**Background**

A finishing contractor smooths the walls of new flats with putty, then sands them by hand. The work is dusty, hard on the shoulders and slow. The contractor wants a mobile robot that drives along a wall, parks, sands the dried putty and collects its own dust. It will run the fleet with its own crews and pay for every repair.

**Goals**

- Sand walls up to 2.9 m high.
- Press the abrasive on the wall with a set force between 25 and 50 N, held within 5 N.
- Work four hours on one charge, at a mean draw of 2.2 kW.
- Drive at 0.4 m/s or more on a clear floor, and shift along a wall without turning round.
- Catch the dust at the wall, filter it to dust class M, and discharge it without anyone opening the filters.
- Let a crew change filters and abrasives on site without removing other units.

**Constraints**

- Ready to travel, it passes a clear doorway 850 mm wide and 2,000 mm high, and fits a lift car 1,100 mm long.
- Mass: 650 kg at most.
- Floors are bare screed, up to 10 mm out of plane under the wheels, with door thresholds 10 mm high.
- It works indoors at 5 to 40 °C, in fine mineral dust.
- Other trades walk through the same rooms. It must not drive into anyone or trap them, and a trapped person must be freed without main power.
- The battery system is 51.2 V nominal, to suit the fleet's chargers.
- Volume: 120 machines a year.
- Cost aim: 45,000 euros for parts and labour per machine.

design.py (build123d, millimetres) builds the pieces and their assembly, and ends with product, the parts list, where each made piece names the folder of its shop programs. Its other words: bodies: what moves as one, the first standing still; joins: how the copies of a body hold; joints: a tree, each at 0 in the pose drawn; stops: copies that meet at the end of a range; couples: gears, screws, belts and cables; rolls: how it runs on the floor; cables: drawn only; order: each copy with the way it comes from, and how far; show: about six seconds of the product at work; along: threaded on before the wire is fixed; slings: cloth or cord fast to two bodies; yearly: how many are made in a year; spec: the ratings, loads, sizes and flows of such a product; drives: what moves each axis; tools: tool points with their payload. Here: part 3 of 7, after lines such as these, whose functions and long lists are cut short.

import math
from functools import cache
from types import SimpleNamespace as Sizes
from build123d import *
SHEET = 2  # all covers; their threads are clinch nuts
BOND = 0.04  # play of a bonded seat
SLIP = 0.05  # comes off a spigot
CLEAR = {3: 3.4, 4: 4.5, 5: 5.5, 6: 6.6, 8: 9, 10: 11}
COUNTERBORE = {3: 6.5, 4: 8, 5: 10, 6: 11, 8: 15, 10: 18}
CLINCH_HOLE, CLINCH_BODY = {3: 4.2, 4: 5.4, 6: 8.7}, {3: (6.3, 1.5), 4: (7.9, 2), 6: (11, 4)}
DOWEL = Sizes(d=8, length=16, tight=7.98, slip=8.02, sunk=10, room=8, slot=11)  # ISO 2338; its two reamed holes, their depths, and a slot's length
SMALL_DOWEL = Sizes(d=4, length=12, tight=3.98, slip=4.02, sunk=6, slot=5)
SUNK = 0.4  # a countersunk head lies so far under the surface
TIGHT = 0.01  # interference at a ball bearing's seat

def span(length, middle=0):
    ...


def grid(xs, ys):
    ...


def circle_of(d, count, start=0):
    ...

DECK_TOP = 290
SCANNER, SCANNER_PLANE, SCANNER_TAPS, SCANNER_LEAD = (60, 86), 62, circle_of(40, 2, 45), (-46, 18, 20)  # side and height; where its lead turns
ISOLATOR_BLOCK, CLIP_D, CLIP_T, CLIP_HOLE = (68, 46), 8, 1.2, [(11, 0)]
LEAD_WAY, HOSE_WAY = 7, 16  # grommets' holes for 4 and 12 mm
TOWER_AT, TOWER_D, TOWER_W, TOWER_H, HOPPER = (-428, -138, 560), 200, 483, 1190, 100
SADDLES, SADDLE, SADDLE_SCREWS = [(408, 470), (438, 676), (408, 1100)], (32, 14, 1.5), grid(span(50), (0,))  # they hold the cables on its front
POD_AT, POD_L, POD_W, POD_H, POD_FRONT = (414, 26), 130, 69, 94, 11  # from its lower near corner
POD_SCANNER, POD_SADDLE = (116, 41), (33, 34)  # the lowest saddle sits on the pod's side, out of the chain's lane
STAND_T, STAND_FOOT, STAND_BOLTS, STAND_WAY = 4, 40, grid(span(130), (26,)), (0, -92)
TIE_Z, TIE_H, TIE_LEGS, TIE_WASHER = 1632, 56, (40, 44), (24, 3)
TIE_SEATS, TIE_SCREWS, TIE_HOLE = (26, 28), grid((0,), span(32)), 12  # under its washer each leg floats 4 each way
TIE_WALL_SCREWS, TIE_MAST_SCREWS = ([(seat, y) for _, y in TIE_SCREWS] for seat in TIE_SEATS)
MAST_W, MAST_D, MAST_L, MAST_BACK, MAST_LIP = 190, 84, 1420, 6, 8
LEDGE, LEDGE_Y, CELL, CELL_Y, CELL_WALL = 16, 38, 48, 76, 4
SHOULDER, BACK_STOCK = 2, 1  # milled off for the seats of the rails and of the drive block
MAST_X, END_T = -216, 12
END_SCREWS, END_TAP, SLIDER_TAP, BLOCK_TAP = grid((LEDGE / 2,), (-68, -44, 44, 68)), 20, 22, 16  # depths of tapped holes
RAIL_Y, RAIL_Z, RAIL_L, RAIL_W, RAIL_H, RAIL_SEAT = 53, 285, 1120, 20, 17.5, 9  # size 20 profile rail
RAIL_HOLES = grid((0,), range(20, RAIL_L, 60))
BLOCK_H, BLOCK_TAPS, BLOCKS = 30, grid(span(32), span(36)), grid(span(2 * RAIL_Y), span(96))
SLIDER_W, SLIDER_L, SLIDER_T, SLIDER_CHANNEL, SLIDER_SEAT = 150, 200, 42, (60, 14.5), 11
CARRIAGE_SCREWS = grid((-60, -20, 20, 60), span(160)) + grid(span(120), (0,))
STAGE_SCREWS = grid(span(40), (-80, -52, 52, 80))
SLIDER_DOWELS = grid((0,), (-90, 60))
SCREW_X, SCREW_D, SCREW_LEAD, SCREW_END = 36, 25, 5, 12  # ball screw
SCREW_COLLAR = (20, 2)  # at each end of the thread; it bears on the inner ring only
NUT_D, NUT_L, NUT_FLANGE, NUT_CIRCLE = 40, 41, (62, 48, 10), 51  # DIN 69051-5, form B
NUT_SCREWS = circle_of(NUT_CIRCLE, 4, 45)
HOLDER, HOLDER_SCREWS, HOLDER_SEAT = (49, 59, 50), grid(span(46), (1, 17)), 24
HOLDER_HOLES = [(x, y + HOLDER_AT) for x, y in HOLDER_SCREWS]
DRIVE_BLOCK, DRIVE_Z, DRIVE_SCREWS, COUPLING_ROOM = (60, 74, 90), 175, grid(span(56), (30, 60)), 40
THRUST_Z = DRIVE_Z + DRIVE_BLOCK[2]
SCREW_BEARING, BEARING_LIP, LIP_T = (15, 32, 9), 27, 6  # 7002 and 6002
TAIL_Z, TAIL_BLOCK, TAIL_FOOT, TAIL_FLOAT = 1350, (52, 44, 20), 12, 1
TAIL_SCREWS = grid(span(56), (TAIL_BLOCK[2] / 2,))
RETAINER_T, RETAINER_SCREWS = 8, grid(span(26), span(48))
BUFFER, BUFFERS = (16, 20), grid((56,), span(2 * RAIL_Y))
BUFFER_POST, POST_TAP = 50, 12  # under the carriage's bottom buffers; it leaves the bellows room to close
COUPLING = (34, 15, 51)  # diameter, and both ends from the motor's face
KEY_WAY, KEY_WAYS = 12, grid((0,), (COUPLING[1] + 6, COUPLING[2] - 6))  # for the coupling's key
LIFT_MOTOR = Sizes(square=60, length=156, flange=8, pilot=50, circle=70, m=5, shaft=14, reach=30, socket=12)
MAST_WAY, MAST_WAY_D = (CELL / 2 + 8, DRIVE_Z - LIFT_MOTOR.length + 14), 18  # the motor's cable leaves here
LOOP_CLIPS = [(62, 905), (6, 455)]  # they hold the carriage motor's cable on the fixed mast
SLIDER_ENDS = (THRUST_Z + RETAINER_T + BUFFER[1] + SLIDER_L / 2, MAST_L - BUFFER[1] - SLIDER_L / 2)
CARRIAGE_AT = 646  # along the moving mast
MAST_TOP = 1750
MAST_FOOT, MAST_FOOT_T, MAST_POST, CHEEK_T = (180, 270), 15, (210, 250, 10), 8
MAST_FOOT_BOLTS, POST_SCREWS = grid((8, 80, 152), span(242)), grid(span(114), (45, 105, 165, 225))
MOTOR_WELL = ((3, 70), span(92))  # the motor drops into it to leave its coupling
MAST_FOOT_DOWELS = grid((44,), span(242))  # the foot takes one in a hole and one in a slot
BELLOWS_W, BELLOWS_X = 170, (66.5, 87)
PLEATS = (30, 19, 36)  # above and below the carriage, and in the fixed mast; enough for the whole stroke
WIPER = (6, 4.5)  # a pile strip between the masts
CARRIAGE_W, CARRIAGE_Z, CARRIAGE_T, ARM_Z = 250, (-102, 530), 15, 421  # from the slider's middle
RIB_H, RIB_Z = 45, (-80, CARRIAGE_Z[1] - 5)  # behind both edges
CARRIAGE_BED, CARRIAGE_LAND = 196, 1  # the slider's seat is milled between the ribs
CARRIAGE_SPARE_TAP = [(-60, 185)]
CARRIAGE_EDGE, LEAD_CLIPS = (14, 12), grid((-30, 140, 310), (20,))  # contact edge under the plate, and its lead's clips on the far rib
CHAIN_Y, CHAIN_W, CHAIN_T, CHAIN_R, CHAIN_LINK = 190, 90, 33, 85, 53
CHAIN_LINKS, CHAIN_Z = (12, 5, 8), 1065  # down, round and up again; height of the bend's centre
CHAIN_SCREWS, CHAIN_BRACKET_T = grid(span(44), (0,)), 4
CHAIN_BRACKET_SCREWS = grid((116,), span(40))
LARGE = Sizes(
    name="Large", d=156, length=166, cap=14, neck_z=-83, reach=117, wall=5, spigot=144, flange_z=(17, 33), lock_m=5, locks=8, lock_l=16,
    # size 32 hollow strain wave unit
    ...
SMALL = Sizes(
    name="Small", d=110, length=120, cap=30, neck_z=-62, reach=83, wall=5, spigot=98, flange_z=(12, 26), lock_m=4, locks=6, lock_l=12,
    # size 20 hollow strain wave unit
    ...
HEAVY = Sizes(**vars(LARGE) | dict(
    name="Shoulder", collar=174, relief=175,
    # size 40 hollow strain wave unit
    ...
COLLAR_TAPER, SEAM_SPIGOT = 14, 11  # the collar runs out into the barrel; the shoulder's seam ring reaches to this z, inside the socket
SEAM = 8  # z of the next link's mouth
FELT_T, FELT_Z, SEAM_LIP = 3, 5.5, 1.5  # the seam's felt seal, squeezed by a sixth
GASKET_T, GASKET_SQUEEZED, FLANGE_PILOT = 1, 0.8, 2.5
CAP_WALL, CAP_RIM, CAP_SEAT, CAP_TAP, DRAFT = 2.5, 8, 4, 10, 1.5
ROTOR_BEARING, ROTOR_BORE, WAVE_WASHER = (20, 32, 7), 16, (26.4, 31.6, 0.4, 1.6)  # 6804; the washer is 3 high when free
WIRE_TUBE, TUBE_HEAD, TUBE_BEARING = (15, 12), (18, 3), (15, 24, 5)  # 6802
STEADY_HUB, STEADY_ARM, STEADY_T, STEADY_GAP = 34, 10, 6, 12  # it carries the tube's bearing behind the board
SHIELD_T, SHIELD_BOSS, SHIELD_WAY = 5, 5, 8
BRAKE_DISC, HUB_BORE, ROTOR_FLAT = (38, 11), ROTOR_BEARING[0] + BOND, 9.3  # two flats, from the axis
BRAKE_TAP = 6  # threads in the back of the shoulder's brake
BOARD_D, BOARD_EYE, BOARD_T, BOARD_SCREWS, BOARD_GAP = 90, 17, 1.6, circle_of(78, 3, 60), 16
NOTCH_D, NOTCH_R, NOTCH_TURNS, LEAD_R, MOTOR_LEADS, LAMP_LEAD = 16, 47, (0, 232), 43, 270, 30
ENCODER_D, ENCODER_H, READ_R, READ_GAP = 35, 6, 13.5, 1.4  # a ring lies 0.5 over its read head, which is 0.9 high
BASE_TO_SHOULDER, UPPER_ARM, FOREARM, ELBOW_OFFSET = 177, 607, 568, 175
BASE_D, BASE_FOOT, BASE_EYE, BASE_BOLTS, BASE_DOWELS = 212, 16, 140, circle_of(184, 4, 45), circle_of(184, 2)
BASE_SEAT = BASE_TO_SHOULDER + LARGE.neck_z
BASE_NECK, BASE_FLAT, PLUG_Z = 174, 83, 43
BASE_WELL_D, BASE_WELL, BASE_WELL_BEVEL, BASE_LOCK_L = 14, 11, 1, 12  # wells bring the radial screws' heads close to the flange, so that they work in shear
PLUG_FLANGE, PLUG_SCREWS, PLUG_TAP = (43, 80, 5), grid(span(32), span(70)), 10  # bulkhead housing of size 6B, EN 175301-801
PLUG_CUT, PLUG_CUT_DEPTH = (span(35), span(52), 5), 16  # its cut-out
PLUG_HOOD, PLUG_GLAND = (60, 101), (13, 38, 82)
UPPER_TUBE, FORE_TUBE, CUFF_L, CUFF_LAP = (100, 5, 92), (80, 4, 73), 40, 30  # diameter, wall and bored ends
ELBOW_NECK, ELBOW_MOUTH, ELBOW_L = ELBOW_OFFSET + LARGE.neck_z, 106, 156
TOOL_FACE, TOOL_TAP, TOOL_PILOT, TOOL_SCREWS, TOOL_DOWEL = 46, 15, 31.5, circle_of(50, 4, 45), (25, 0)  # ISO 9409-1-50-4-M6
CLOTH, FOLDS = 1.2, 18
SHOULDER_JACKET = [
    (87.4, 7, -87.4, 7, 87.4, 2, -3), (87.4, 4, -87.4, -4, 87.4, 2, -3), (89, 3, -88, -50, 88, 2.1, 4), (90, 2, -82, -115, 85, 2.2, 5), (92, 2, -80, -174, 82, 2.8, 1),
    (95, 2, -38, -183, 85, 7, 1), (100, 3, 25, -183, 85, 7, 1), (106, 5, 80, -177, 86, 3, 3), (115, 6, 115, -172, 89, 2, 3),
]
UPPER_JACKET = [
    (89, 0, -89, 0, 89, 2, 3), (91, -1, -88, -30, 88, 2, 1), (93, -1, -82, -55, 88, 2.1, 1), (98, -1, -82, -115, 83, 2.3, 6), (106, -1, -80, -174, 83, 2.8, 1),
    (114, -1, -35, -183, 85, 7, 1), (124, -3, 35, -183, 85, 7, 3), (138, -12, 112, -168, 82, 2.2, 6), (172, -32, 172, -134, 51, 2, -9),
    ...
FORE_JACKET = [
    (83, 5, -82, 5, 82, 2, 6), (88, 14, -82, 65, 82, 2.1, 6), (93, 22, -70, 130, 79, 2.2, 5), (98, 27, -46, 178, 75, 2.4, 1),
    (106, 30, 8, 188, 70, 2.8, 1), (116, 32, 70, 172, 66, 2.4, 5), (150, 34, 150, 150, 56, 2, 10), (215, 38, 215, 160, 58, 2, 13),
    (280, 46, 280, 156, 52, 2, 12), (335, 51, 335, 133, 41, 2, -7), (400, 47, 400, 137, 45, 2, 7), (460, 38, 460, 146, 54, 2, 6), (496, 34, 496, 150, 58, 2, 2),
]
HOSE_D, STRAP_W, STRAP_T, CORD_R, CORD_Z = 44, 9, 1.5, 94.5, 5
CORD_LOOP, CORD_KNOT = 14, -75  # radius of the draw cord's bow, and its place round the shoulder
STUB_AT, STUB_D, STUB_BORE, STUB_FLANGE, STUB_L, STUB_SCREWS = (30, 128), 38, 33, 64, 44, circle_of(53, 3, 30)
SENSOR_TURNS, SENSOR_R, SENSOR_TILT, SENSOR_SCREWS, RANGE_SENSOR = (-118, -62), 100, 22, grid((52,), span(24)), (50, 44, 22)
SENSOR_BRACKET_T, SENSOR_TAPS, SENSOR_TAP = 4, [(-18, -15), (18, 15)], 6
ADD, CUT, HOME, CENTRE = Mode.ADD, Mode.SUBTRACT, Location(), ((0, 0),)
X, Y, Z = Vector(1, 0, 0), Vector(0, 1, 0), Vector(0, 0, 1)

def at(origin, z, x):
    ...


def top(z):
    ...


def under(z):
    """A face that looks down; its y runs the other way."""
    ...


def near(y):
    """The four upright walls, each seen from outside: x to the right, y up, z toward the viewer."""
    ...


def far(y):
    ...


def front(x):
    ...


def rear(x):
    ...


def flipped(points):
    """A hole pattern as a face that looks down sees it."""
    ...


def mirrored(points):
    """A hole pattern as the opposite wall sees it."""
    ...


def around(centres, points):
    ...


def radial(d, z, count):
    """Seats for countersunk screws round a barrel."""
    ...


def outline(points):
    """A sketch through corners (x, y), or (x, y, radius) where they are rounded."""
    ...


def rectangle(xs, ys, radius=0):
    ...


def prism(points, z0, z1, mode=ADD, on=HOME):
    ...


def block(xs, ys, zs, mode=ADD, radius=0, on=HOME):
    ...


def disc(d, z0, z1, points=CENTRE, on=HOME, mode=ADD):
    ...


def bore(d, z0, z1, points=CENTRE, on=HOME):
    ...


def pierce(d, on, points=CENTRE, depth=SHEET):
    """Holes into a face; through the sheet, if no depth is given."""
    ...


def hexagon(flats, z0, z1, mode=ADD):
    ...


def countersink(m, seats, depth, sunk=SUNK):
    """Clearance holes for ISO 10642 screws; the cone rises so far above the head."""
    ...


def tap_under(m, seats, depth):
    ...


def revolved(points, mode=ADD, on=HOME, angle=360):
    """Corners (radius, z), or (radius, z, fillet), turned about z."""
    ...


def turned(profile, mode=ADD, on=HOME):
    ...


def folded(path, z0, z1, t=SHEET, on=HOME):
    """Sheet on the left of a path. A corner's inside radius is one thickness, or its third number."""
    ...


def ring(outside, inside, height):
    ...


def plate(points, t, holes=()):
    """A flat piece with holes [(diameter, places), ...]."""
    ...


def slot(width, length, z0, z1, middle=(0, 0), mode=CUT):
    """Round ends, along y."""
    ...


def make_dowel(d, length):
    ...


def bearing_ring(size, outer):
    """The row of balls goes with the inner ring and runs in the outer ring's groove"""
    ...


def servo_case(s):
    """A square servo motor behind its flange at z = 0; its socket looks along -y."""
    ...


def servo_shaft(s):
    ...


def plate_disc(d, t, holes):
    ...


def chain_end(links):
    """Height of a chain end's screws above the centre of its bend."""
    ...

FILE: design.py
def stub_profile():
    return [(STUB_BORE, 0), (STUB_FLANGE, 0), (STUB_FLANGE, 4), (STUB_D, 4), (STUB_D, STUB_L, 1), (STUB_BORE, STUB_L)]


@cache
def make_hose_stub():
    with BuildPart() as stub:
        turned(stub_profile())
        bore(CLEAR[4], 0, 4, STUB_SCREWS)
    return stub.part


@cache
def make_hose_cuff():
    with BuildPart() as cuff:
        turned([(STUB_D - 0.4, 0), (HOSE_D + 4, 0), (HOSE_D + 4, 50, 1), (HOSE_D, 50), (HOSE_D, 36), (STUB_D - 0.4, 36)])
    return cuff.part


@cache
def make_hose_clip():
    with BuildPart() as clip:
        disc(HOSE_D + 6, 0, 12)
        disc(11, -12, 12, [(HOSE_D / 2 + 7, 6)], near(0))
        bore(HOSE_D + 3.8, 0, 12)
    return clip.part


@cache
def make_inlet_blank():
    return plate(rectangle(span(68), span(68), 4), SHEET, [(CLEAR[4], STUB_SCREWS)])


@cache
def make_mast_tie():
    with BuildPart() as tie:
        folded([(0, TIE_LEGS[0]), (0, 0), (TIE_LEGS[1], 0)], *span(TIE_H), STAND_T)
        pierce(TIE_HOLE, front(STAND_T), TIE_WALL_SCREWS, STAND_T)
        pierce(TIE_HOLE, near(0), TIE_MAST_SCREWS, STAND_T)
    return tie.part


@cache
def make_tie_washer():
    width, t = TIE_WASHER
    with BuildPart() as washer:
        slot(width, TIE_H, 0, t, mode=ADD)
        bore(CLEAR[4], 0, t, TIE_SCREWS)
    return washer.part


def pod_seat():
    """Its scanner looks forward and toward the wall, over the box's lid and under the chain."""
    return Pos(*POD_SCANNER, SHEET) * Rot(0, 0, 45)


@cache
def make_sensor_pod():
    """Roof, side and shelf; open toward the wall and the front."""
    with BuildPart() as pod:
        folded([(POD_W, POD_H), (0, POD_H), (0, 0), (POD_W, 0)], 0, POD_L, on=front(0))
        pierce(CLEAR[3], pod_seat(), SCANNER_TAPS)
        pierce(HOSE_WAY, pod_seat(), [SCANNER_LEAD[:2]])
        pierce(CLINCH_HOLE[4], near(0) * Pos(POD_SADDLE), SADDLE_SCREWS)
    return pod.part


@cache
def make_pod_cheek():
    return plate([(0, 0, 2 * SHEET), (POD_FRONT, 0), (POD_FRONT, POD_H), (0, POD_H, 2 * SHEET)], SHEET)


@cache
def make_range_sensor():
    """It looks along +x."""
    length, width, height = RANGE_SENSOR
    with BuildPart() as sensor:
        block(span(length), span(width), (0, height), radius=3)
        block(span(30), (5, height - 5), (-1, 0), CUT, 2, front(length / 2))
        bore(3, 0, SENSOR_TAP, SENSOR_TAPS)
    return sensor.part


# ======== Lift ========
def mast_section():
    """The extrusion's outline and its two cells."""
    edge, ledge = MAST_W / 2, LEDGE + SHOULDER
    half = [(0, edge, 2), (MAST_D, edge, 2), (MAST_D, edge - MAST_LIP, 2), (CELL, edge - MAST_LIP, 2), (CELL, CELL_Y, 2),
            (ledge, CELL_Y, 2), (ledge, LEDGE_Y, 1), (MAST_BACK + BACK_STOCK, LEDGE_Y, 1)]
    cells = [rectangle((MAST_BACK, CELL - CELL_WALL), sorted((side * (CELL_Y + CELL_WALL), side * (edge - CELL_WALL))), 2) for side in (-1, 1)]
    return half + [(x, -y, r) for x, y, r in half[::-1]], cells


def mast_seats():
    """The milled beds, as (level, sides): the rails', whose shoulder at +y is the datum of one rail, and the drive block's."""
    datum = RAIL_Y + RAIL_W / 2
    return [(LEDGE, (-datum - 0.5, datum)), (MAST_BACK, span(DRIVE_BLOCK[1] + 2 * SLIP))]


def rail_taps():
    return around(grid(span(2 * RAIL_Y), (RAIL_Z,)), RAIL_HOLES)


def tie_taps():
    return around([(TOWER_AT[0] + TOWER_D - MAST_X, TIE_Z - DECK_TOP - MAST_FOOT_T)], TIE_MAST_SCREWS)


def mast_body():
    edge, cells = mast_section()
    prism(edge, 0, MAST_L)
    for cell in cells:
        prism(cell, 0, MAST_L, CUT)
    for level, sides in mast_seats():
        block((level, MAST_D), sides, (0, MAST_L), CUT)
    pierce(5, front(LEDGE), rail_taps(), LEDGE)
    countersink(6, drive_block_seats() + tail_block_seats(), MAST_BACK)
    pierce(6, top(MAST_L), END_SCREWS, END_TAP)
    pierce(MAST_WAY_D, near(-MAST_W / 2), [MAST_WAY], MAST_W / 2 - CELL_Y)


def drive_block_seats():
    return [rear(SUNK) * Pos(y, DRIVE_Z + z) for y, z in DRIVE_SCREWS]


def tail_block_seats():
    return [rear(SUNK) * Pos(y, TAIL_Z + z) for y, z in TAIL_SCREWS]


@cache
def make_fixed_mast():
    with BuildPart() as mast:
        mast_body()
        pierce(8, rear(0), POST_SCREWS, LEDGE)
        pierce(4, near(-MAST_W / 2), tie_taps(), CELL_WALL)
        pierce(4, far(MAST_W / 2), mirrored(tie_taps()), CELL_WALL)
        pierce(4, far(MAST_W / 2), mirrored(around(LOOP_CLIPS, CLIP_HOLE)), MAST_LIP)
    return mast.part


def stage_joint():
    """Where the fixed mast's slider lies along the moving mast."""
    return MAST_TOP - END_T - DECK_TOP - MAST_FOOT_T - SLIDER_ENDS[0]


@cache
def make_moving_mast():
    with BuildPart() as mast:
        mast_body()
        pierce(CLEAR[8], rear(0), around([(0, stage_joint())], STAGE_SCREWS), MAST_BACK)
        pierce(DOWEL.slip, rear(0), around([(0, stage_joint())], flipped(SLIDER_DOWELS)), MAST_BACK)
        pierce(6, under(0), END_SCREWS, END_TAP)
    return mast.part


@cache
def make_mast_end():
    """Its inner face is z = 0."""
    with BuildPart() as end:
        block((0, MAST_D), span(MAST_W), (0, END_T), radius=2)
        bore(CLEAR[6], 0, END_T, END_SCREWS)
        bore(COUNTERBORE[6], END_T - 6, END_T, END_SCREWS)
        bore(4, 0, END_T, BUFFERS)
    return end.part


@cache
def make_slider():
    width, depth = SLIDER_CHANNEL
    with BuildPart() as slider:
        block(span(SLIDER_W), span(SLIDER_L), (0, SLIDER_T), radius=3)
        block(span(width), span(SLIDER_L), (0, depth), CUT)
        bore(CLEAR[5], 0, SLIDER_T, around(BLOCKS, BLOCK_TAPS))
        bore(COUNTERBORE[5], SLIDER_SEAT, SLIDER_T, around(BLOCKS, BLOCK_TAPS))
        bore(CLEAR[6], 0, SLIDER_T, HOLDER_HOLES)
        bore(COUNTERBORE[6], HOLDER_SEAT, SLIDER_T, HOLDER_HOLES)
        pierce(8, top(SLIDER_T), sorted(set(CARRIAGE_SCREWS + STAGE_SCREWS)), SLIDER_TAP)
        pierce(DOWEL.tight, top(SLIDER_T), SLIDER_DOWELS, DOWEL.sunk)
    return slider.part


@cache
def make_nut_holder():
    depth, width, length = HOLDER
    with BuildPart() as holder:
        block(span(depth), span(width), span(length), radius=2)
        turned([(0, -length / 2), (NUT_D + 1, -length / 2), (NUT_D, 0.5 - length / 2), (NUT_D, length / 2), (0, length / 2)], CUT)
        pierce(6, under(-length / 2), NUT_SCREWS, BLOCK_TAP)
        pierce(6, front(depth / 2), HOLDER_SCREWS, BLOCK_TAP)
    return holder.part


def drive_block_bore():
    (_, outside, width), length, pilot = SCREW_BEARING, DRIVE_BLOCK[2], LIFT_MOTOR.pilot
    seat = length - 2 * width
    return [(0, 0), (pilot + 1, 0), (pilot, 0.5), (pilot, 4), (COUPLING_ROOM, 4), (COUPLING_ROOM, seat - LIP_T), (BEARING_LIP, seat - LIP_T), (BEARING_LIP, seat),
            (outside, seat), (outside, length - 0.5), (outside + 1, length), (0, length)]


@cache
def make_drive_block():
    depth, width, length = DRIVE_BLOCK
    with BuildPart() as housing:
        block(span(depth), span(width), (0, length), radius=2)
        turned(drive_block_bore(), CUT)
        pierce(5, under(0), circle_of(LIFT_MOTOR.circle, 4, 45), BLOCK_TAP)
        pierce(5, top(length), RETAINER_SCREWS, BLOCK_TAP)
        pierce(6, rear(-depth / 2), DRIVE_SCREWS, BLOCK_TAP)
        pierce(KEY_WAY, front(depth / 2), KEY_WAYS, depth / 2)
    return housing.part


def tail_block_heights():
    """Sole, top of the foot and crown, from the screw's axis."""
    sole = MAST_BACK - SCREW_X
    return sole, sole + TAIL_FOOT, sole + TAIL_BLOCK[0]


def tail_seat():
    """Diameter and depth: the outer ring slides in it as the mast warms."""
    return SCREW_BEARING[1] + 2 * TIGHT, SCREW_BEARING[2] + TAIL_FLOAT


@cache
def make_tail_block():
    (sole, foot, crown), (_, width, length), (seat, floor) = tail_block_heights(), TAIL_BLOCK, tail_seat()
    with BuildPart() as housing:
        block((sole, foot), span(DRIVE_BLOCK[1]), (0, length))
        block((foot, crown), span(width), (0, length))
        turned([(0, 0), (seat + 1, 0), (seat, 0.5), (seat, floor), (BEARING_LIP, floor), (BEARING_LIP, length), (0, length)], CUT)
        pierce(6, rear(sole), TAIL_SCREWS, TAIL_FOOT)
    return housing.part


@cache
def make_bearing_retainer():
    buffers = [(x - SCREW_X, y) for x, y in BUFFERS]
    return plate(rectangle((LEDGE + 1 - SCREW_X, 30), span(124), 3), RETAINER_T, [(BEARING_LIP, CENTRE), (CLEAR[5], RETAINER_SCREWS), (4, buffers)])


def rail_section(play):
    w, n, h = RAIL_W / 2 + play, 7.3 + play, RAIL_H + play
    half = [(w, 0), (w, 8), (n, 10), (n, 12), (w, 14), (w, h - 1), (w - 1, h)]
    return half + mirrored(half)[::-1]


@cache
def make_rail():
    with BuildPart() as rail:
        prism(rail_section(0), 0, RAIL_L, on=far(0))
        bore(6, 0, RAIL_H, RAIL_HOLES)
        bore(9.5, RAIL_SEAT, RAIL_H, RAIL_HOLES)
    return rail.part


@cache
def make_rail_block():
    with BuildPart() as runner:
        block(span(44), span(50.5), (4.6, BLOCK_H))
        block(span(42), span(77.5), (4.6, BLOCK_H - 1.5))
        prism(rail_section(0.05), *span(80), CUT, far(0))
        pierce(5, top(BLOCK_H), BLOCK_TAPS, 6)
    return runner.part


@cache
def make_ball_screw():
    journal, length, (collar_d, step) = SCREW_BEARING[0] + 0.01, TAIL_Z - THRUST_Z, SCREW_COLLAR
    with BuildPart() as screw:
        turned([(0, -56), (SCREW_END, -56, 0.5), (SCREW_END, -34), (15, -34), (15, -18), (journal, -18), (journal, 0),
                (collar_d, 0), (collar_d, step), (SCREW_D, step), (SCREW_D, length - step), (collar_d, length - step), (collar_d, length),
                (journal, length), (journal, length + 9, 0.5), (0, length + 9)])
    return screw.part


@cache
def make_ball_nut():
    d, flats, t = NUT_FLANGE
    with BuildPart() as nut:
        disc(d, -t, 0)
        block(span(flats), span(d), (-t, 0), Mode.INTERSECT)
        disc(NUT_D - SLIP, 0, NUT_L)
        bore(SCREW_D + 0.4, -t, NUT_L)
        bore(CLEAR[6], -t, 0, NUT_SCREWS + circle_of(NUT_CIRCLE, 2, 90))
    return nut.part


@cache
def make_screw_bearing_inner():
    return bearing_ring(SCREW_BEARING, False)


@cache
def make_screw_bearing_outer():
    return bearing_ring(SCREW_BEARING, True)


@cache
def make_lock_nut():
    with BuildPart() as nut:
        turned([(15, 0), (20, 0), (20, 1), (25, 1), (25, 12, 1), (15, 12)])
        with Locations(top(12)):
            with PolarLocations(12.5, 4):
                Box(4, 4, 10, mode=CUT)
    return nut.part


@cache
def make_coupling():
    d, z0, z1 = COUPLING
    with BuildPart() as coupling:
        turned([(LIFT_MOTOR.shaft, z0), (d, z0, 1), (d, z0 + 12), (d - 6, z0 + 12), (d - 6, z1 - 12), (d, z1 - 12), (d, z1, 1), (SCREW_END, z1),
                (SCREW_END, LIFT_MOTOR.reach + 2), (LIFT_MOTOR.shaft, LIFT_MOTOR.reach + 2)])
        for ends in ((z0, z0 + 11), (z1 - 11, z1)):
            block(span(1.2), (0, d), ends, CUT)  # clamping slits
    return coupling.part


@cache
def make_lift_motor():
    return servo_case(LIFT_MOTOR)


@cache
def make_lift_motor_shaft():
    return servo_shaft(LIFT_MOTOR)


@cache
def make_buffer():
    d, height = BUFFER
    with BuildPart() as buffer:
        turned([(0, -5), (4, -5), (4, 0), (d, 0), (d, height, 2), (0, height)])
    return buffer.part


@cache
def make_buffer_post():
    with BuildPart() as post:
        disc(BUFFER[0], 0, BUFFER_POST)
        for end in (under(0), top(BUFFER_POST)):
            pierce(4, end, CENTRE, POST_TAP)
    return post.part


def bellows(length, pleats):
    """Pleats between two end plates."""
    (x0, x1), count = BELLOWS_X, 2 * pleats
    zigzag = [(x1 - CLOTH if k % 2 else x0, 1 + (length - 2) * k / count) for k in range(count + 1)]
    with BuildPart() as cover:
        prism(zigzag + [(x + CLOTH, z) for x, z in zigzag[::-1]], *span(BELLOWS_W), on=near(0))
        for ends in ((0, 1), (length - 1, length)):
            block(BELLOWS_X, span(BELLOWS_W), ends)
    return cover.part


@cache
def make_upper_bellows():
    return bellows(CARRIAGE_AT - SLIDER_L / 2, PLEATS[0])


@cache
def make_lower_bellows():
    return bellows(MAST_L - CARRIAGE_AT - SLIDER_L / 2, PLEATS[1])


@cache
def make_mast_bellows():
    """From the foot to the fixed mast's slider; above that the moving mast's back closes the channel."""
    return bellows(SLIDER_ENDS[0] - SLIDER_L / 2, PLEATS[2])


@cache
def make_mast_wiper():
    (width, height), edge, end = WIPER, MAST_W / 2 - 1, MAST_L + END_T - 3
    with BuildPart() as strip:
        block(span(2 * edge), (2, end), (0, height))
        block(span(2 * (edge - width)), (2, end - width), (0, height), CUT)
    return strip.part


def mast_foot_blank(stock=0):
    """With so much stock under its sole."""
    zs = (-stock, MAST_FOOT_T)
    with BuildPart() as foot:
        block((-MAST_POST[2], MAST_FOOT[0] - MAST_POST[2]), span(MAST_FOOT[1]), zs, radius=5)
        block(*MOTOR_WELL, zs, CUT, 5)
        block((MAST_D + 1, MAST_FOOT[0]), span(MAST_POST[0] - 2 * CHEEK_T), zs, CUT, 3)  # the moving mast sinks in here as its buffers give
    return foot.part


@cache
def make_mast_foot():
    with BuildPart() as foot:
        add(mast_foot_blank())
        bore(CLEAR[10], 0, MAST_FOOT_T, MAST_FOOT_BOLTS)
        bore(DOWEL.slip, 0, MAST_FOOT_T, MAST_FOOT_DOWELS[:1])
        slot(DOWEL.slip, DOWEL.slot, 0, MAST_FOOT_T, MAST_FOOT_DOWELS[1])
    return foot.part


@cache
def make_mast_post():
    width, height, t = MAST_POST
    return plate(rectangle(span(width), (0, height)), t, [(CLEAR[8], POST_SCREWS)])


@cache
def make_mast_cheek():
    length, height = MAST_FOOT[0] - 2 * MAST_POST[2], MAST_POST[1]
    return plate([(0, 0), (length, 0), (length, 40, 10), (30, height, 10), (0, height)], CHEEK_T, [(MAST_WAY_D + 6, [MAST_WAY])])


def chain_bracket_height():
    """Above the slider's middle."""
    return CHAIN_Z + chain_end(CHAIN_LINKS[2]) - (MAST_TOP - END_T - CARRIAGE_AT)


@cache
def make_carriage_plate():
    with BuildPart() as carriage:
        block(span(CARRIAGE_W), CARRIAGE_Z, (-CARRIAGE_LAND, CARRIAGE_T), radius=3)
        block(span(CARRIAGE_BED), CARRIAGE_Z, (-CARRIAGE_LAND, 0), CUT)
        bore(CLEAR[8], 0, CARRIAGE_T, CARRIAGE_SCREWS)
        bore(COUNTERBORE[8], CARRIAGE_T - 8, CARRIAGE_T, CARRIAGE_SCREWS)
        bore(10, 0, CARRIAGE_T, around([(0, ARM_Z)], BASE_BOLTS))
        pierce(DOWEL.tight, Pos(0, ARM_Z, CARRIAGE_T), BASE_DOWELS, DOWEL.sunk)
        bore(DOWEL.slip, 0, CARRIAGE_T, flipped(SLIDER_DOWELS))
        bore(5, -CARRIAGE_LAND, CARRIAGE_T, around([(0, chain_bracket_height())], CHAIN_BRACKET_SCREWS) + CARRIAGE_SPARE_TAP)
    return carriage.part


@cache
def make_carriage_edge():
    """It leads the plate down past the box's lid."""
    width, height = CARRIAGE_EDGE
    with BuildPart() as edge:
        prism([(0, -width / 2), (0, width / 2), (-height, width / 2, 5), (-height, -width / 2, 5)], *span(CARRIAGE_W), on=front(0))
    return edge.part


@cache
def make_carriage_rib():
    low, high = RIB_Z
    return plate([(low, 0), (high, 0), (high, 15, 8), (high - 90, RIB_H, 20), (low + 60, RIB_H, 20), (low, 15, 8)], CARRIAGE_T)


@cache
def make_chain_bracket():
    return plate(rectangle((108, CHAIN_Y + CHAIN_W / 2), span(60), 4), CHAIN_BRACKET_T, [(CLEAR[5], CHAIN_BRACKET_SCREWS), (4, around([(CHAIN_Y, 0)], CHAIN_SCREWS))])


@cache
def make_cable_chain():
    """It hangs in the x-y plane round the origin: two bands of links, with a bar across each link inside and outside."""
    down, bend, up = CHAIN_LINKS
    half, outer = CHAIN_T / 2, CHAIN_R + CHAIN_T / 2
    links = [Pos(-CHAIN_R, (k + 0.5) * CHAIN_LINK) * Rot(0, 0, 180) for k in range(down)] + [Pos(CHAIN_R, (k + 0.5) * CHAIN_LINK) for k in range(up)]
    links += [Rot(0, 0, -180 * (k + 0.5) / bend) * Pos(CHAIN_R - 0.6, 0) for k in range(bend)]
    with BuildPart() as chain:
        revolved(rectangle((CHAIN_R - half, outer), span(CHAIN_W)), on=Rot(0, 0, 180), angle=180)
        block(span(CHAIN_T, -CHAIN_R), (0, down * CHAIN_LINK), span(CHAIN_W))
        block(span(CHAIN_T, CHAIN_R), (0, up * CHAIN_LINK), span(CHAIN_W))
        block(span(3 * outer), (-2 * outer, (down + 1) * CHAIN_LINK), span(CHAIN_W - 14), CUT)
        with Locations(*links):
            with GridLocations(CHAIN_T - 4, 1, 2, 1):
                Box(4, 20, CHAIN_W - 10)
            with Locations((0, CHAIN_LINK / 2 - 4, CHAIN_W / 2), (0, CHAIN_LINK / 2 - 4, -CHAIN_W / 2)):
                Box(CHAIN_T + 12, 2, 5, mode=CUT)
        for link in (links[down - 1], links[down + up - 1]):
            seat = link * at((half, 0, 0), X, Z)
            pierce(CLEAR[4], seat, CHAIN_SCREWS, 4)
            bore(10, -CHAIN_T, 4 - CHAIN_T, CHAIN_SCREWS, seat)
    return chain.part


# ======== Arm joints ========
def neck(j):
    """Where the neighbouring joint lies whose output flange sits in this housing's neck."""
    return at((j.reach, 0, j.neck_z), -X, -Z)


def lock_seats(j, d):
    return radial(d, sum(j.flange_z) / 2, j.locks)

def socket(j, on=HOME):
    """The bore that takes a joint's output flange, with its radial screws; in that joint's coordinates."""
    turned([(0, SEAM), (j.spigot + 1, SEAM), (j.spigot, SEAM + 0.5), (j.spigot, j.flange_z[1]), (0, j.flange_z[1])], CUT, on)
    countersink(j.lock_m, [on * seat for seat in lock_seats(j, j.d)], (j.d - j.spigot) / 2 + 1)


def cap_screws(j):
    return circle_of(j.d - CAP_RIM, 3, 60)


def shield_screws(j):
    return circle_of((j.stator + j.seat) / 2, 3, 90)


def brake_screws(j):
    return circle_of(j.brake_d - 8, 3)


def shield_way(j):
    return circle_of(j.stator - 10, 1, MOTOR_LEADS)


def lamp_way(j):
    return circle_of(j.d - 2 * j.wall - 3.5, 1, LAMP_LEAD)


def board_z(j):
    return j.shield_z - SHIELD_T - j.brake - BOARD_GAP


def standoff_seat(j):
    """From the shield to what the board's standoffs stand on: the shoulder's wide brake carries them on its back."""
    return j.brake if j is HEAVY else 0


def standoff_height(j):
    return j.brake + BOARD_GAP - standoff_seat(j)


def shield_taps(j):
    return brake_screws(j) + ([] if standoff_seat(j) else BOARD_SCREWS)


def blend(part, radius):
    """Rounds the crease between a barrel and its neck."""
    fillet([e for e in part.edges() if e.geom_type == GeomType.BSPLINE], radius)


def housing_skin(j):
    with BuildPart() as skin:
        if j is HEAVY:
            revolved([(0, -j.length), (j.d / 2, -j.length), (j.d / 2, -j.gear_ring - COLLAR_TAPER, 10), (j.collar / 2, -j.gear_ring, 6),
                      (j.collar / 2, 0), (0, 0)], on=Rot(0, 0, 180))
        else:
            disc(j.d, -j.length, 0, on=Rot(0, 0, 180))
        revolved([(0, SEAM), (j.d / 2, SEAM), (j.d / 2, 20), (j.d / 2 - 5, j.reach), (0, j.reach)], on=neck(j))
        blend(skin, 4)
    return skin.part


def housing_room(j, stock=0):
    """The hollow of a housing; with stock, as it is cast."""
    wall, rim, pilot, seat, stator, ledge = j.d / 2 - j.wall, j.d / 2 - CAP_RIM, j.body / 2 - stock, j.seat / 2, (j.stator + BOND) / 2, j.stator / 2 - 2
    floor, (low, high), shield, mouth = j.stack[1], j.web, j.shield_z - stock, j.spigot / 2 - 5
    bore_ = [(ledge, shield)] if stock else [(ledge, floor), (stator, floor), (stator, shield + 0.5), (stator + 0.5, shield)]
    with BuildPart() as room:
        revolved([(0, SEAM), (mouth, SEAM), (mouth, j.reach - j.d / 5), (0, j.reach - j.d / 5)], on=neck(j))
        bore(j.seat, -j.length, 0, on=Rot(0, 0, 180))
        if j is HEAVY:  # the collar runs on through the neck, behind the socket's floor
            block((0, j.reach - j.flange_z[1] - 1.5), span(j.d), (-j.gear_ring, 0), CUT)
        revolved([(0, 0), (pilot, 0), (pilot, -j.gear_ring), (wall - 2, -j.gear_ring), (wall, -j.gear_ring - 2), (wall, high + 2), (wall - 2, high),
                  (seat + 2, high), (seat, high + 2), (seat, floor + 4), (ledge, floor + 4), *bore_,
                  (seat, shield), (seat, low - 2), (seat + 2, low), (wall - 2, low), (wall, low - 2),
                  (wall, 15 - j.length), (rim, 12 - j.length), (rim, -j.length), (0, -j.length)], on=Rot(0, 0, 180))
    return room.part


def housing(j):
    with BuildPart() as part:
        add(housing_skin(j))
        add(housing_room(j), mode=CUT)
        if j is HEAVY:
            bore(j.relief, j.gear_z, 0)  # the reducer's seat is turned down into the collar
        turned([(0, 0), (j.body + 1, 0), (j.body - 1, -1), (0, -1)], CUT, top(j.gear_z))
        socket(j, neck(j))
        pierce(j.gear_m, top(j.gear_z), j.gear_screws, j.gear_tap)
        pierce(j.shield_m, under(j.shield_z), flipped(shield_screws(j)), 3 * j.shield_m + 2)
        pierce(3, under(-j.length), cap_screws(j), CAP_TAP)
        if j is SMALL:
            pierce(3, HOME, lamp_way(j), j.gear_ring + 2)  # for the ring lamp's lead; it lies inside the seam's seal
    return part.part


def dome(r, h):
    """A dished end: a knuckle and a crown."""
    knuckle, crown = Vector(r - 0.7 * h, 0), Vector(0, h - (r * r + h * h - 1.4 * r * h) / (0.6 * h))
    meet = knuckle + (knuckle - crown).normalized() * 0.7 * h
    with BuildPart() as solid:
        with BuildSketch(Plane.XZ):
            with BuildLine():
                TangentArc((r, 0), meet, tangent=(0, 1))
                TangentArc((0, h), meet, tangent=(1, 0))
                Polyline((0, h), (0, 0), (r, 0))
            make_face()
        revolve(axis=Axis.Z)
    return solid.part


def cap_skin(j):
    recess = outline(rectangle((j.d / 2 - CAP_RIM + 0.8, j.d), span(6.6), 3))
    with BuildPart() as skin:
        add(dome(j.d / 2, j.cap))
        for turn in (60, 180, 300):
            extrude(Rot(0, 0, turn) * top(CAP_SEAT) * recess, amount=j.cap, taper=-DRAFT, mode=CUT)
        bore(CLEAR[3], 0, CAP_SEAT, cap_screws(j))
    return skin.part


def cap_room(j):
    with BuildPart() as room:
        add(dome(j.d / 2 - CAP_WALL, j.cap - CAP_WALL))
        for place in cap_screws(j):
            turned([(0, 0), (12, 0), (12 + 2 * j.cap * math.tan(math.radians(DRAFT)), j.cap), (0, j.cap)], CUT, Pos(place))
    return room.part


def cap(j):
    with BuildPart() as part:
        add(cap_skin(j))
        add(cap_room(j), mode=CUT)
    return part.part


def cap_gasket(j):
    return plate_disc(j.d, GASKET_T, [(j.d - 2 * CAP_RIM, CENTRE), (CLEAR[3], cap_screws(j))])


def seam_ring(j):
    with BuildPart() as band:
        add(ring(j.d, j.gear_d + 0.6, SEAM - 0.5))
        bore(j.d - 2 * SEAM_LIP, FELT_Z, SEAM)
    return band.part


def seam_seal(j):
    """It lies in the seam ring and bears on the next link's machined face."""
    return ring(j.d - 2 * SEAM_LIP - 0.4, j.gear_d + 0.6, FELT_T)


def gear_top(j):
    """The face of the reducer's flange that its screws bear on."""
    return j.gear_z + j.gear_t


@cache
def make_shoulder_seam_ring():
    """It lies on the reducer's flange, round the screws' heads, and reaches into the next link's socket."""
    j, eye, lip = HEAVY, HEAVY.race[0] + 0.6, HEAVY.spigot - 2
    with BuildPart() as band:
        turned([(eye, gear_top(j)), (j.collar, gear_top(j)), (j.collar, SEAM - 0.5), (lip, SEAM - 0.5), (lip, SEAM_SPIGOT), (eye, SEAM_SPIGOT)])
        bore(COUNTERBORE[j.gear_m], gear_top(j), SEAM, j.gear_screws)
    return band.part


@cache
def make_shoulder_seam_seal():
    """It lies on the seam ring's lip, and its rim runs in the socket's machined bore."""
    return ring(HEAVY.spigot + 1, HEAVY.race[0] + 2, FELT_T)


def reducer_case(j):
    race, crown = j.race
    with BuildPart() as case:
        turned([(j.shaft + 0.1, -j.depth), (j.body - SLIP, -j.depth, 0.8), (j.body - SLIP, j.gear_z), (j.gear_d, j.gear_z), (j.gear_d, gear_top(j)), (race, gear_top(j)),
                (race, crown, 0.8), (j.output + 0.1, crown), (j.output + 0.1, 2), (j.shaft + 0.1, 2)])
        bore(j.gear_m + 0.5, j.gear_z, gear_top(j), j.gear_screws)
    return case.part


def reducer_output(j):
    with BuildPart() as output:
        turned([(j.shaft + 0.9, 2.1), (j.output, 2.1), (j.output, j.face, 0.3), (j.shaft + 0.9, j.face)])
        pierce(j.output_m, top(j.face), j.output_screws, 2 * j.output_m)
        pierce(SMALL_DOWEL.tight, top(j.face), j.dowel, SMALL_DOWEL.sunk)
    return output.part


def reducer_input(j):
    with BuildPart() as shaft:
        turned([(j.bore, j.input_z), (j.input, j.input_z, 0.3), (j.input, -j.depth - 0.1), (j.shaft, -j.depth - 0.1), (j.shaft, j.face + 1, 0.5), (j.bore, j.face + 1)])
        bore(j.input_m, j.input_z, j.input_z + 1.5 * j.input_m + 0.8, j.input_screws)
    return shaft.part


def stator(j):
    with BuildPart() as stack:
        disc(j.stator, *j.stack)
        bore(j.air, *j.stack)
    return stack.part


def winding(j):
    """One end winding: a potted ring of coils."""
    with BuildPart() as coils:
        turned([(j.air + 1, 0), (j.stator - 6, 0), (j.stator - 6, j.winding, 1.5), (j.air + 1, j.winding, 1.5)])
    return coils.part


def rotor(j):
    with BuildPart() as magnets:
        disc(j.air - 1.2, *j.stack)
        bore(j.rotor, *j.stack)
    return magnets.part


def rotor_screw_z(j):
    return j.input_z - j.input_l + j.input_m + 1


def rotor_shaft_profile(j):
    """The magnets are bonded on and the bearing is pressed on; two flats drive the brake's disc, and a set screw holds the encoder ring."""
    journal, end, shoulder, nose = ROTOR_BEARING[0] + TIGHT, board_z(j) + READ_GAP, j.shield_z + SHIELD_BOSS, j.input_z + 3
    return [(ROTOR_BORE, end), (journal, end, 0.5), (journal, shoulder), (21, shoulder), (21, j.stack[0]), (j.rotor - BOND, j.stack[0], 0.5),
            (j.rotor - BOND, j.stack[1]), (j.rotor + 4, j.stack[1]), (j.rotor + 4, nose), (j.input + 0.02, nose, 0.4), (j.input + 0.02, j.input_z), (ROTOR_BORE, j.input_z)]


def rotor_flat_ends(j):
    return (board_z(j) + READ_GAP, j.shield_z - SHIELD_T - 1)


def rotor_shaft(j):
    with BuildPart() as shaft:
        turned(rotor_shaft_profile(j))
        for turn in (0, 180):
            block((ROTOR_FLAT, HUB_BORE), span(HUB_BORE), rotor_flat_ends(j), CUT, on=Rot(0, 0, turn))
        bore(CLEAR[j.input_m], j.stack[0], j.input_z, j.input_screws)
        bore(2 * j.input_m, j.stack[0], rotor_screw_z(j), j.input_screws)
    return shaft.part


def rotor_bearing_z(j):
    return j.shield_z + SHIELD_BOSS - ROTOR_BEARING[2]


def shield_profile(j):
    """The bearing's outer ring slides in its seat against a wave washer: the reducer alone locates the shaft."""
    z, seat, floor = j.shield_z, ROTOR_BEARING[1] + 2 * TIGHT, rotor_bearing_z(j) - WAVE_WASHER[3]
    return [(26, z - SHIELD_T), (j.seat, z - SHIELD_T, 0.3), (j.seat, z), (j.stator, z), (j.stator, z + 1.5, 0.4), (40, z + 1.5),
            (40, z + SHIELD_BOSS), (seat, z + SHIELD_BOSS, 0.4), (seat, floor), (26, floor)]


def shield_slot(j):
    """Open to the rim, so that the stator's lead is laid in with its plug on."""
    return span(SHIELD_WAY), (-j.seat / 2 - SHIELD_WAY, shield_way(j)[0][1] + SHIELD_WAY / 2), 3.5


def shield(j):
    with BuildPart() as part:
        turned(shield_profile(j))
        bore(CLEAR[j.shield_m], j.shield_z - SHIELD_T, j.shield_z, shield_screws(j))
        bore(3, j.shield_z - SHIELD_T, j.shield_z + 1.5, shield_taps(j))
        xs, ys, radius = shield_slot(j)
        block(xs, ys, (j.shield_z - SHIELD_T, j.shield_z + 1.5), CUT, radius)
    return part.part


def brake(j):
    d, room, floor = j.brake_d, BRAKE_DISC[0] + 0.2, BRAKE_DISC[1] + 1.2
    with BuildPart() as body:
        turned([(room, 0), (d, 0), (d, 3), (d - 2, 3), (d - 2, 7), (d, 7), (d, j.brake, 1), (22, j.brake), (22, floor), (room, floor)])
        bore(CLEAR[3], 0, j.brake, brake_screws(j))
        if standoff_seat(j):
            pierce(3, top(j.brake), BOARD_SCREWS, BRAKE_TAP)
    return body.part


def collar(outside, height, inside):
    """A ring with a thread for a set screw toward +x."""
    with BuildPart() as part:
        add(ring(outside, inside, height))
        pierce(3, front(outside / 2), [(0, height / 2)], outside / 2)
    return part.part


@cache
def make_brake_disc():
    """Its bore has two flats; retaining compound takes up their play."""
    d, height = BRAKE_DISC
    with BuildPart() as hub:
        add(ring(d, HUB_BORE, height))
        for turn in (0, 180):
            block((ROTOR_FLAT + BOND / 2, HUB_BORE / 2 + 1), span(HUB_BORE / 2), (0, height), on=Rot(0, 0, turn))
    return hub.part


def flange_profile(j):
    (z0, z1), tube, lip = j.flange_z, WIRE_TUBE[0], j.face - FLANGE_PILOT
    return [(tube, j.face + 1.5), (j.shaft + 2, j.face + 1.5), (j.shaft + 2, j.face), (j.output + 0.02, j.face), (j.output + 0.02, lip, 0.3), (j.skirt, lip),
            (j.skirt, z0), (j.spigot - SLIP, z0), (j.spigot - SLIP, z1, 0.8), (22, z1), (22, z1 + 3), (tube, z1 + 3, 0.3)]


def output_flange(j):
    """The reducer's rim centres it; the dowel only clocks it, in a radial slot."""
    with BuildPart() as flange:
        turned(flange_profile(j))
        bore(CLEAR[j.output_m], j.face, j.flange_z[1], j.output_screws)
        slot(SMALL_DOWEL.slip, SMALL_DOWEL.slot, j.face, j.flange_z[1], *j.dowel)
        tap_under(j.lock_m, lock_seats(j, j.d), j.lock_l + 3)
    return flange.part


def wire_tube_profile(j):
    """Its head stops on the output flange; the other end carries the output's encoder ring and runs in the steady's bearing."""
    (d, way), (head, t) = WIRE_TUBE, TUBE_HEAD
    end, shoulder = board_z(j) - BOARD_T - STEADY_GAP - STEADY_T - 1, j.flange_z[1] + 3
    return [(way, end, 0.4), (d - 2 * TIGHT, end, 0.4), (d - 2 * TIGHT, shoulder), (head, shoulder), (head, shoulder + t, 0.4), (way, shoulder + t, 0.8)]


def wire_tube(j):
    with BuildPart() as tube:
        turned(wire_tube_profile(j))
    return tube.part


@cache
def make_tube_steady():
    (_, outside, width), reach = TUBE_BEARING, math.hypot(*BOARD_SCREWS[0]) + STEADY_ARM / 2
    with BuildPart() as steady:
        disc(STEADY_HUB, 0, STEADY_T)
        for turn in (60, 180, 300):
            block((0, reach), span(STEADY_ARM), (0, STEADY_T), radius=4, on=Rot(0, 0, turn))
        turned([(0, 0), (outside - 3, 0), (outside - 3, STEADY_T - width), (outside - TIGHT, STEADY_T - width), (outside - TIGHT, STEADY_T - 0.5), (outside + 1, STEADY_T), (0, STEADY_T)], CUT)
        bore(CLEAR[3], 0, STEADY_T, BOARD_SCREWS)
    return steady.part


def standoff(height):
    with BuildPart() as pillar:
        hexagon(5.5, 0, height)
        disc(3, -5, 0)
        bore(3, height - 8, height)
    return pillar.part


@cache
def make_steady_standoff():
    return standoff(STEADY_GAP)


@cache
def make_wave_washer():
    inside, outside, t, height = WAVE_WASHER
    rims = [Edge.make_spline([(x, y, (height - t) * (1 + math.cos(k * math.pi / 6)) / 2) for k, (x, y) in enumerate(circle_of(d, 36))], periodic=True) for d in (inside, outside)]
    with BuildPart() as washer:
        extrude(Face.make_surface_from_curves(*rims), amount=t, dir=Z)
    return washer.part


@cache
def make_tube_bearing_inner():
    return bearing_ring(TUBE_BEARING, False)


@cache
def make_tube_bearing_outer():
    return bearing_ring(TUBE_BEARING, True)


@cache
def make_rotor_bearing_inner():
    return bearing_ring(ROTOR_BEARING, False)


@cache
def make_rotor_bearing_outer():
    return bearing_ring(ROTOR_BEARING, True)


@cache
def make_motor_encoder_ring():
    return collar(ENCODER_D, ENCODER_H, HUB_BORE)


@cache
def make_output_encoder_ring():
    return collar(ENCODER_D, ENCODER_H, WIRE_TUBE[0])


@cache
def make_driver_board():
    notches = [circle_of(2 * NOTCH_R, 1, turn)[0] for turn in NOTCH_TURNS]
    return plate_disc(BOARD_D, BOARD_T, [(BOARD_EYE, CENTRE), (3.2, BOARD_SCREWS), (NOTCH_D, flipped(notches))])


@cache
def make_shoulder_housing():
    return housing(HEAVY)


@cache
def make_large_housing():
    return housing(LARGE)


@cache
def make_small_housing():
    return housing(SMALL)


@cache
def make_large_cap():
    return cap(LARGE)


@cache
def make_small_cap():
    return cap(SMALL)


@cache
def make_large_seam_ring():
    return seam_ring(LARGE)


@cache
def make_small_seam_ring():
    return seam_ring(SMALL)


@cache
def make_large_seam_seal():
    return seam_seal(LARGE)


@cache
def make_small_seam_seal():
    return seam_seal(SMALL)


@cache
def make_large_cap_gasket():
    return cap_gasket(LARGE)


@cache
def make_small_cap_gasket():
    return cap_gasket(SMALL)


@cache
def make_shoulder_reducer():
    return reducer_case(HEAVY)


@cache
def make_large_reducer():
    return reducer_case(LARGE)


@cache
def make_small_reducer():
    return reducer_case(SMALL)


@cache
def make_shoulder_reducer_output():
    return reducer_output(HEAVY)


@cache
def make_large_reducer_output():
    return reducer_output(LARGE)


@cache
def make_small_reducer_output():
    return reducer_output(SMALL)


@cache
def make_shoulder_reducer_input():
    return reducer_input(HEAVY)


@cache
def make_large_reducer_input():
    return reducer_input(LARGE)


@cache
def make_small_reducer_input():
    return reducer_input(SMALL)


@cache
def make_shoulder_stator():
    return stator(HEAVY)


@cache
def make_large_stator():
    return stator(LARGE)


@cache
def make_small_stator():
    return stator(SMALL)


@cache
def make_shoulder_winding():
    return winding(HEAVY)


@cache
def make_large_winding():
    return winding(LARGE)


@cache
def make_small_winding():
    return winding(SMALL)


@cache
def make_shoulder_rotor():
    return rotor(HEAVY)


@cache
def make_large_rotor():
    return rotor(LARGE)


@cache
def make_small_rotor():
    return rotor(SMALL)


@cache
def make_shoulder_rotor_shaft():
    return rotor_shaft(HEAVY)


@cache
def make_large_rotor_shaft():
    return rotor_shaft(LARGE)


@cache
def make_small_rotor_shaft():
    return rotor_shaft(SMALL)


@cache
def make_shoulder_shield():
    return shield(HEAVY)


@cache
def make_large_shield():
    return shield(LARGE)


@cache
def make_small_shield():
    return shield(SMALL)


@cache
def make_shoulder_brake():
    return brake(HEAVY)


@cache
def make_large_brake():
    return brake(LARGE)


@cache
def make_small_brake():
    return brake(SMALL)


@cache
def make_shoulder_output_flange():
    return output_flange(HEAVY)


@cache
def make_large_output_flange():
    return output_flange(LARGE)


@cache
def make_small_output_flange():
    return output_flange(SMALL)


@cache
def make_large_wire_tube():
    return wire_tube(LARGE)


@cache
def make_small_wire_tube():
    return wire_tube(SMALL)


@cache
def make_shoulder_standoff():
    return standoff(standoff_height(HEAVY))


@cache
def make_large_standoff():
    return standoff(standoff_height(LARGE))


@cache
def make_small_standoff():
    return standoff(standoff_height(SMALL))


# ======== Arm links ========
def base_profile():
    mouth, floor = BASE_SEAT - SEAM, BASE_SEAT - LARGE.flange_z[1]
    return [(BASE_EYE, 0), (BASE_D, 0, 0.5), (BASE_D, BASE_FOOT - 3), (BASE_D - 12, BASE_FOOT + 3), (BASE_NECK, floor - 12), (BASE_NECK, mouth),
            (LARGE.spigot, mouth, 0.5), (LARGE.spigot, floor), (BASE_EYE, floor)]


def base_lock_seats():
    """At the floors of the wells; in J1's coordinates."""
    return lock_seats(LARGE, BASE_NECK - 2 * BASE_WELL)


def plug_seat():
    return near(-BASE_FLAT) * Pos(0, PLUG_Z)


@cache
def make_arm_base():
    with BuildPart() as base:
        turned(base_profile())
        block(span(BASE_D), (-BASE_D, -BASE_FLAT), (0, BASE_SEAT), CUT)
        locks = [under(BASE_SEAT) * seat for seat in base_lock_seats()]
        for seat in locks:
            bore(BASE_WELL_D, BASE_WELL_BEVEL, BASE_WELL, on=seat * top(SUNK))
        countersink(LARGE.lock_m, locks, BASE_LOCK_L, SUNK + BASE_WELL_BEVEL)
        bore(CLEAR[10], 0, BASE_FOOT, BASE_BOLTS)
        bore(COUNTERBORE[10], BASE_FOOT, BASE_SEAT, BASE_BOLTS)
        bore(DOWEL.slip, 0, DOWEL.room, BASE_DOWELS)
        block(*PLUG_CUT[:2], (-PLUG_CUT_DEPTH, 0), CUT, PLUG_CUT[2], plug_seat())
        pierce(4, plug_seat(), PLUG_SCREWS, PLUG_TAP)
    return base.part


@cache
def make_arm_plug():
    """A heavy-duty connector: bulkhead housing, hood and the gland that its cable leaves toward +x."""
    (width, flange, t), (length, height), (x, y, z) = PLUG_FLANGE, PLUG_HOOD, PLUG_GLAND
    with BuildPart() as hood:
        block(span(width), span(flange), (0, t), radius=4)
        block(span(width - 3), span(length - 3), (t, 29), radius=4)
        block(span(width), span(length), (29, height), radius=6)
        block(span(width + 10), span(30), (16, 42), radius=2)  # locking lever
        disc(2 * x, length / 2, y + 7, [(0, z)], far(0))
        bore(CLEAR[4], 0, t, PLUG_SCREWS)
    return hood.part


def cuff_profile(j, tube):
    (d, _, seat), back, end = tube, SEAM - j.flange_z[1] + 0.5, CUFF_L + CUFF_LAP
    lap = seat - 2 * SLIP
    return [(j.spigot - 22, back), (j.spigot - SLIP, back, 0.8), (j.spigot - SLIP, 0), (j.d, 0), (j.d, 6), (d, CUFF_L), (lap, CUFF_L), (lap, end, 1),
            (seat - 14, end), (seat - 14, CUFF_L - 2), (j.spigot - 22, 12)]


def tube_seats(j, tube, z):
    return radial(tube[0], z, j.locks)


def cuff(j, tube):
    with BuildPart() as part:
        turned(cuff_profile(j, tube))
        tap_under(j.lock_m, [under(SEAM) * seat for seat in lock_seats(j, j.d)], 20)
        tap_under(j.lock_m, tube_seats(j, tube, CUFF_L + CUFF_LAP / 2), 13)
    return part.part


def tube_end(tube):
    """The bore that takes a cuff, as (diameter, z) from the tube's face."""
    d, wall, seat = tube
    return [(seat + 1, 0), (seat, -0.5), (seat, -CUFF_LAP - 1), (d - 2 * wall - 1, -CUFF_LAP - 1)]


def arm_tube(j, tube, length):
    d, wall, _ = tube
    with BuildPart() as part:
        add(ring(d, d - 2 * wall, length))
        for end in (under(0), top(length)):
            turned([(0, 0), *tube_end(tube), (0, -CUFF_LAP - 1)], CUT, end)
        countersink(j.lock_m, tube_seats(j, tube, CUFF_LAP / 2) + tube_seats(j, tube, length - CUFF_LAP / 2), wall + 1)
    return part.part


def upper_tube_length():
    return UPPER_ARM - 2 * (LARGE.reach - SEAM + CUFF_L)


def forearm_tube_length():
    return FOREARM - ELBOW_MOUTH - (SMALL.reach - SEAM) - 2 * CUFF_L


@cache
def make_large_cuff():
    return cuff(LARGE, UPPER_TUBE)


@cache
def make_small_cuff():
    return cuff(SMALL, FORE_TUBE)


@cache
def make_upper_arm_tube():
    return arm_tube(LARGE, UPPER_TUBE, upper_tube_length())


@cache
def make_forearm_tube():
    return arm_tube(SMALL, FORE_TUBE, forearm_tube_length())


def elbow_neck():
    return at((ELBOW_MOUTH + SEAM, 0, ELBOW_NECK), -X, -Z)


def elbow_skin():
    with BuildPart() as skin:
        revolved([(0, SEAM), (LARGE.d / 2, SEAM), (LARGE.d / 2, 58, 120), (66, 128, 50), (SMALL.d / 2, ELBOW_L), (0, ELBOW_L)], on=Rot(0, 0, 180))
        disc(SMALL.d, SEAM, ELBOW_MOUTH, on=elbow_neck())
        blend(skin, 4)
    return skin.part


def elbow_room():
    rim, mouth = SMALL.d / 2 - CAP_RIM, LARGE.spigot / 2 - 3
    with BuildPart() as room:
        revolved([(0, SEAM), (mouth, SEAM), (mouth, 38), (72, 42), (72, 56), (61, 124), (rim, ELBOW_L - 12), (rim, ELBOW_L), (0, ELBOW_L)], on=Rot(0, 0, 180))
        disc(SMALL.spigot - 6, SEAM, ELBOW_MOUTH, on=elbow_neck())
    return room.part


@cache
def make_elbow():
    with BuildPart() as elbow:
        add(elbow_skin())
        add(elbow_room(), mode=CUT)
        socket(LARGE)
        socket(SMALL, elbow_neck())
        pierce(3, top(ELBOW_L), cap_screws(SMALL), CAP_TAP)
    return elbow.part


def tool_flange_profile():
    floor = SMALL.flange_z[1]
    return [(SMALL.spigot, SEAM, 0.5), (SMALL.d, SEAM), (SMALL.d, floor + 8, 4), (80, floor + 8), (80, TOOL_FACE, 0.5), (TOOL_PILOT, TOOL_FACE, 0.5),
            (TOOL_PILOT, TOOL_FACE - TOOL_TAP), (60, TOOL_FACE - TOOL_TAP), (60, floor), (SMALL.spigot, floor)]


@cache
def make_tool_flange():
    with BuildPart() as flange:
        turned(tool_flange_profile())
        countersink(SMALL.lock_m, lock_seats(SMALL, SMALL.d), 7)
        pierce(6, top(TOOL_FACE), TOOL_SCREWS, TOOL_TAP)
        pierce(5.98, top(TOOL_FACE), [TOOL_DOWEL], TOOL_TAP)
    return flange.part


@cache
def make_tool_dowel():
    return make_dowel(6, 12)


@cache
def make_light_ring():
    return seam_ring(SMALL)


# ======== Jacket ========
def jacket_ring(row, run, pleat):
    """A ring of cloth across the link. Its folds wander and swell as they run along; under a strap (depth below 0) they are even."""
    xi, zi, xo, zo, half, full, depth = row
    middle, across = Vector(xi + xo, 0, zi + zo) / 2, Vector(xi - xo, 0, zi - zo) / 2
    points = []
    for fold in range(FOLDS):
        height = -depth if depth < 0 else depth * (0.6 + 0.4 * math.sin(5 * fold - 1.3 * run))
        for k, rise in enumerate(pleat):
            a = 2 * math.pi * (fold + k / len(pleat)) / FOLDS
            a += 0.08 * math.sin(5 * a + run) + 0.22 * math.sin(0.8 * run)
            n = full if math.cos(a) < 0 else min(full, 2.3)
            swell = (abs(math.cos(a)) ** n + abs(math.sin(a)) ** n) ** (-1 / n)
            spoke = (across * math.cos(a) + Y * half * math.sin(a)) * swell
            points.append(middle + spoke + spoke.normalized() * (height * rise + (2 * CLOTH if any(pleat) else 0)))
    return points


def panels(ring_a, ring_b):
    """The cloth between two rings, as it creases; the first may have several points to each of the second."""
    step, corners = len(ring_a) // len(ring_b), []
    for k in range(len(ring_b)):
        corners += [(ring_a[k * step - i - 1], ring_a[k * step - i], ring_b[k - (i >= step / 2)]) for i in range(step)]
        corners.append((ring_a[k * step - (step + 1) // 2], ring_b[k], ring_b[k - 1]))
    return [Face(Wire.make_polygon(panel)) for panel in corners]


def jacket(rows):
    """Gathered cloth with a smooth lining, through the rows and half-way between them."""
    ends, stations = [rows[0], *rows, rows[-1]], [rows[0]]
    for four in zip(ends, ends[1:], ends[2:], ends[3:]):
        straight = [(b + c) / 2 for _, b, c, _ in zip(*four)]
        curved = [(9 * (b + c) - a - d) / 16 for a, b, c, d in zip(*four)]
        stations += [[*straight[:2], *curved[2:5], straight[5], max(abs(four[1][6]), abs(four[2][6]))], four[2]]
    outer, lining = ([jacket_ring(row, k / 2, pleat) for k, row in enumerate(stations)] for pleat in ((0, 0.8, 1, 0.7), (0, 0)))
    pairs = [*zip(outer, outer[1:]), *zip(lining, lining[1:]), (outer[0], lining[0]), (outer[-1], lining[-1])]
    with BuildPart() as cloth:
        add(Solid(Shell([face for pair in pairs for face in panels(*pair)])), clean=False)
    return cloth.part


@cache
def make_shoulder_jacket():
    return jacket(SHOULDER_JACKET)


@cache
def make_upper_arm_jacket():
    return jacket(UPPER_JACKET)


@cache
def make_forearm_jacket():
    return jacket(FORE_JACKET)


@cache
def make_draw_cord():
    with BuildPart() as cord:
        revolved(around([(CORD_R, 0)], circle_of(4, 8)))
        revolved(around([(CORD_LOOP, 0)], circle_of(4, 8, 22.5)), on=Rot(0, 0, CORD_KNOT) * Pos(CORD_R + CORD_LOOP + 1, 0))
    return cord.part


def hose_reach(radius):
    """From a link's axis to the hose that is strapped to it."""
    return radius + HOSE_D / 2 + 16
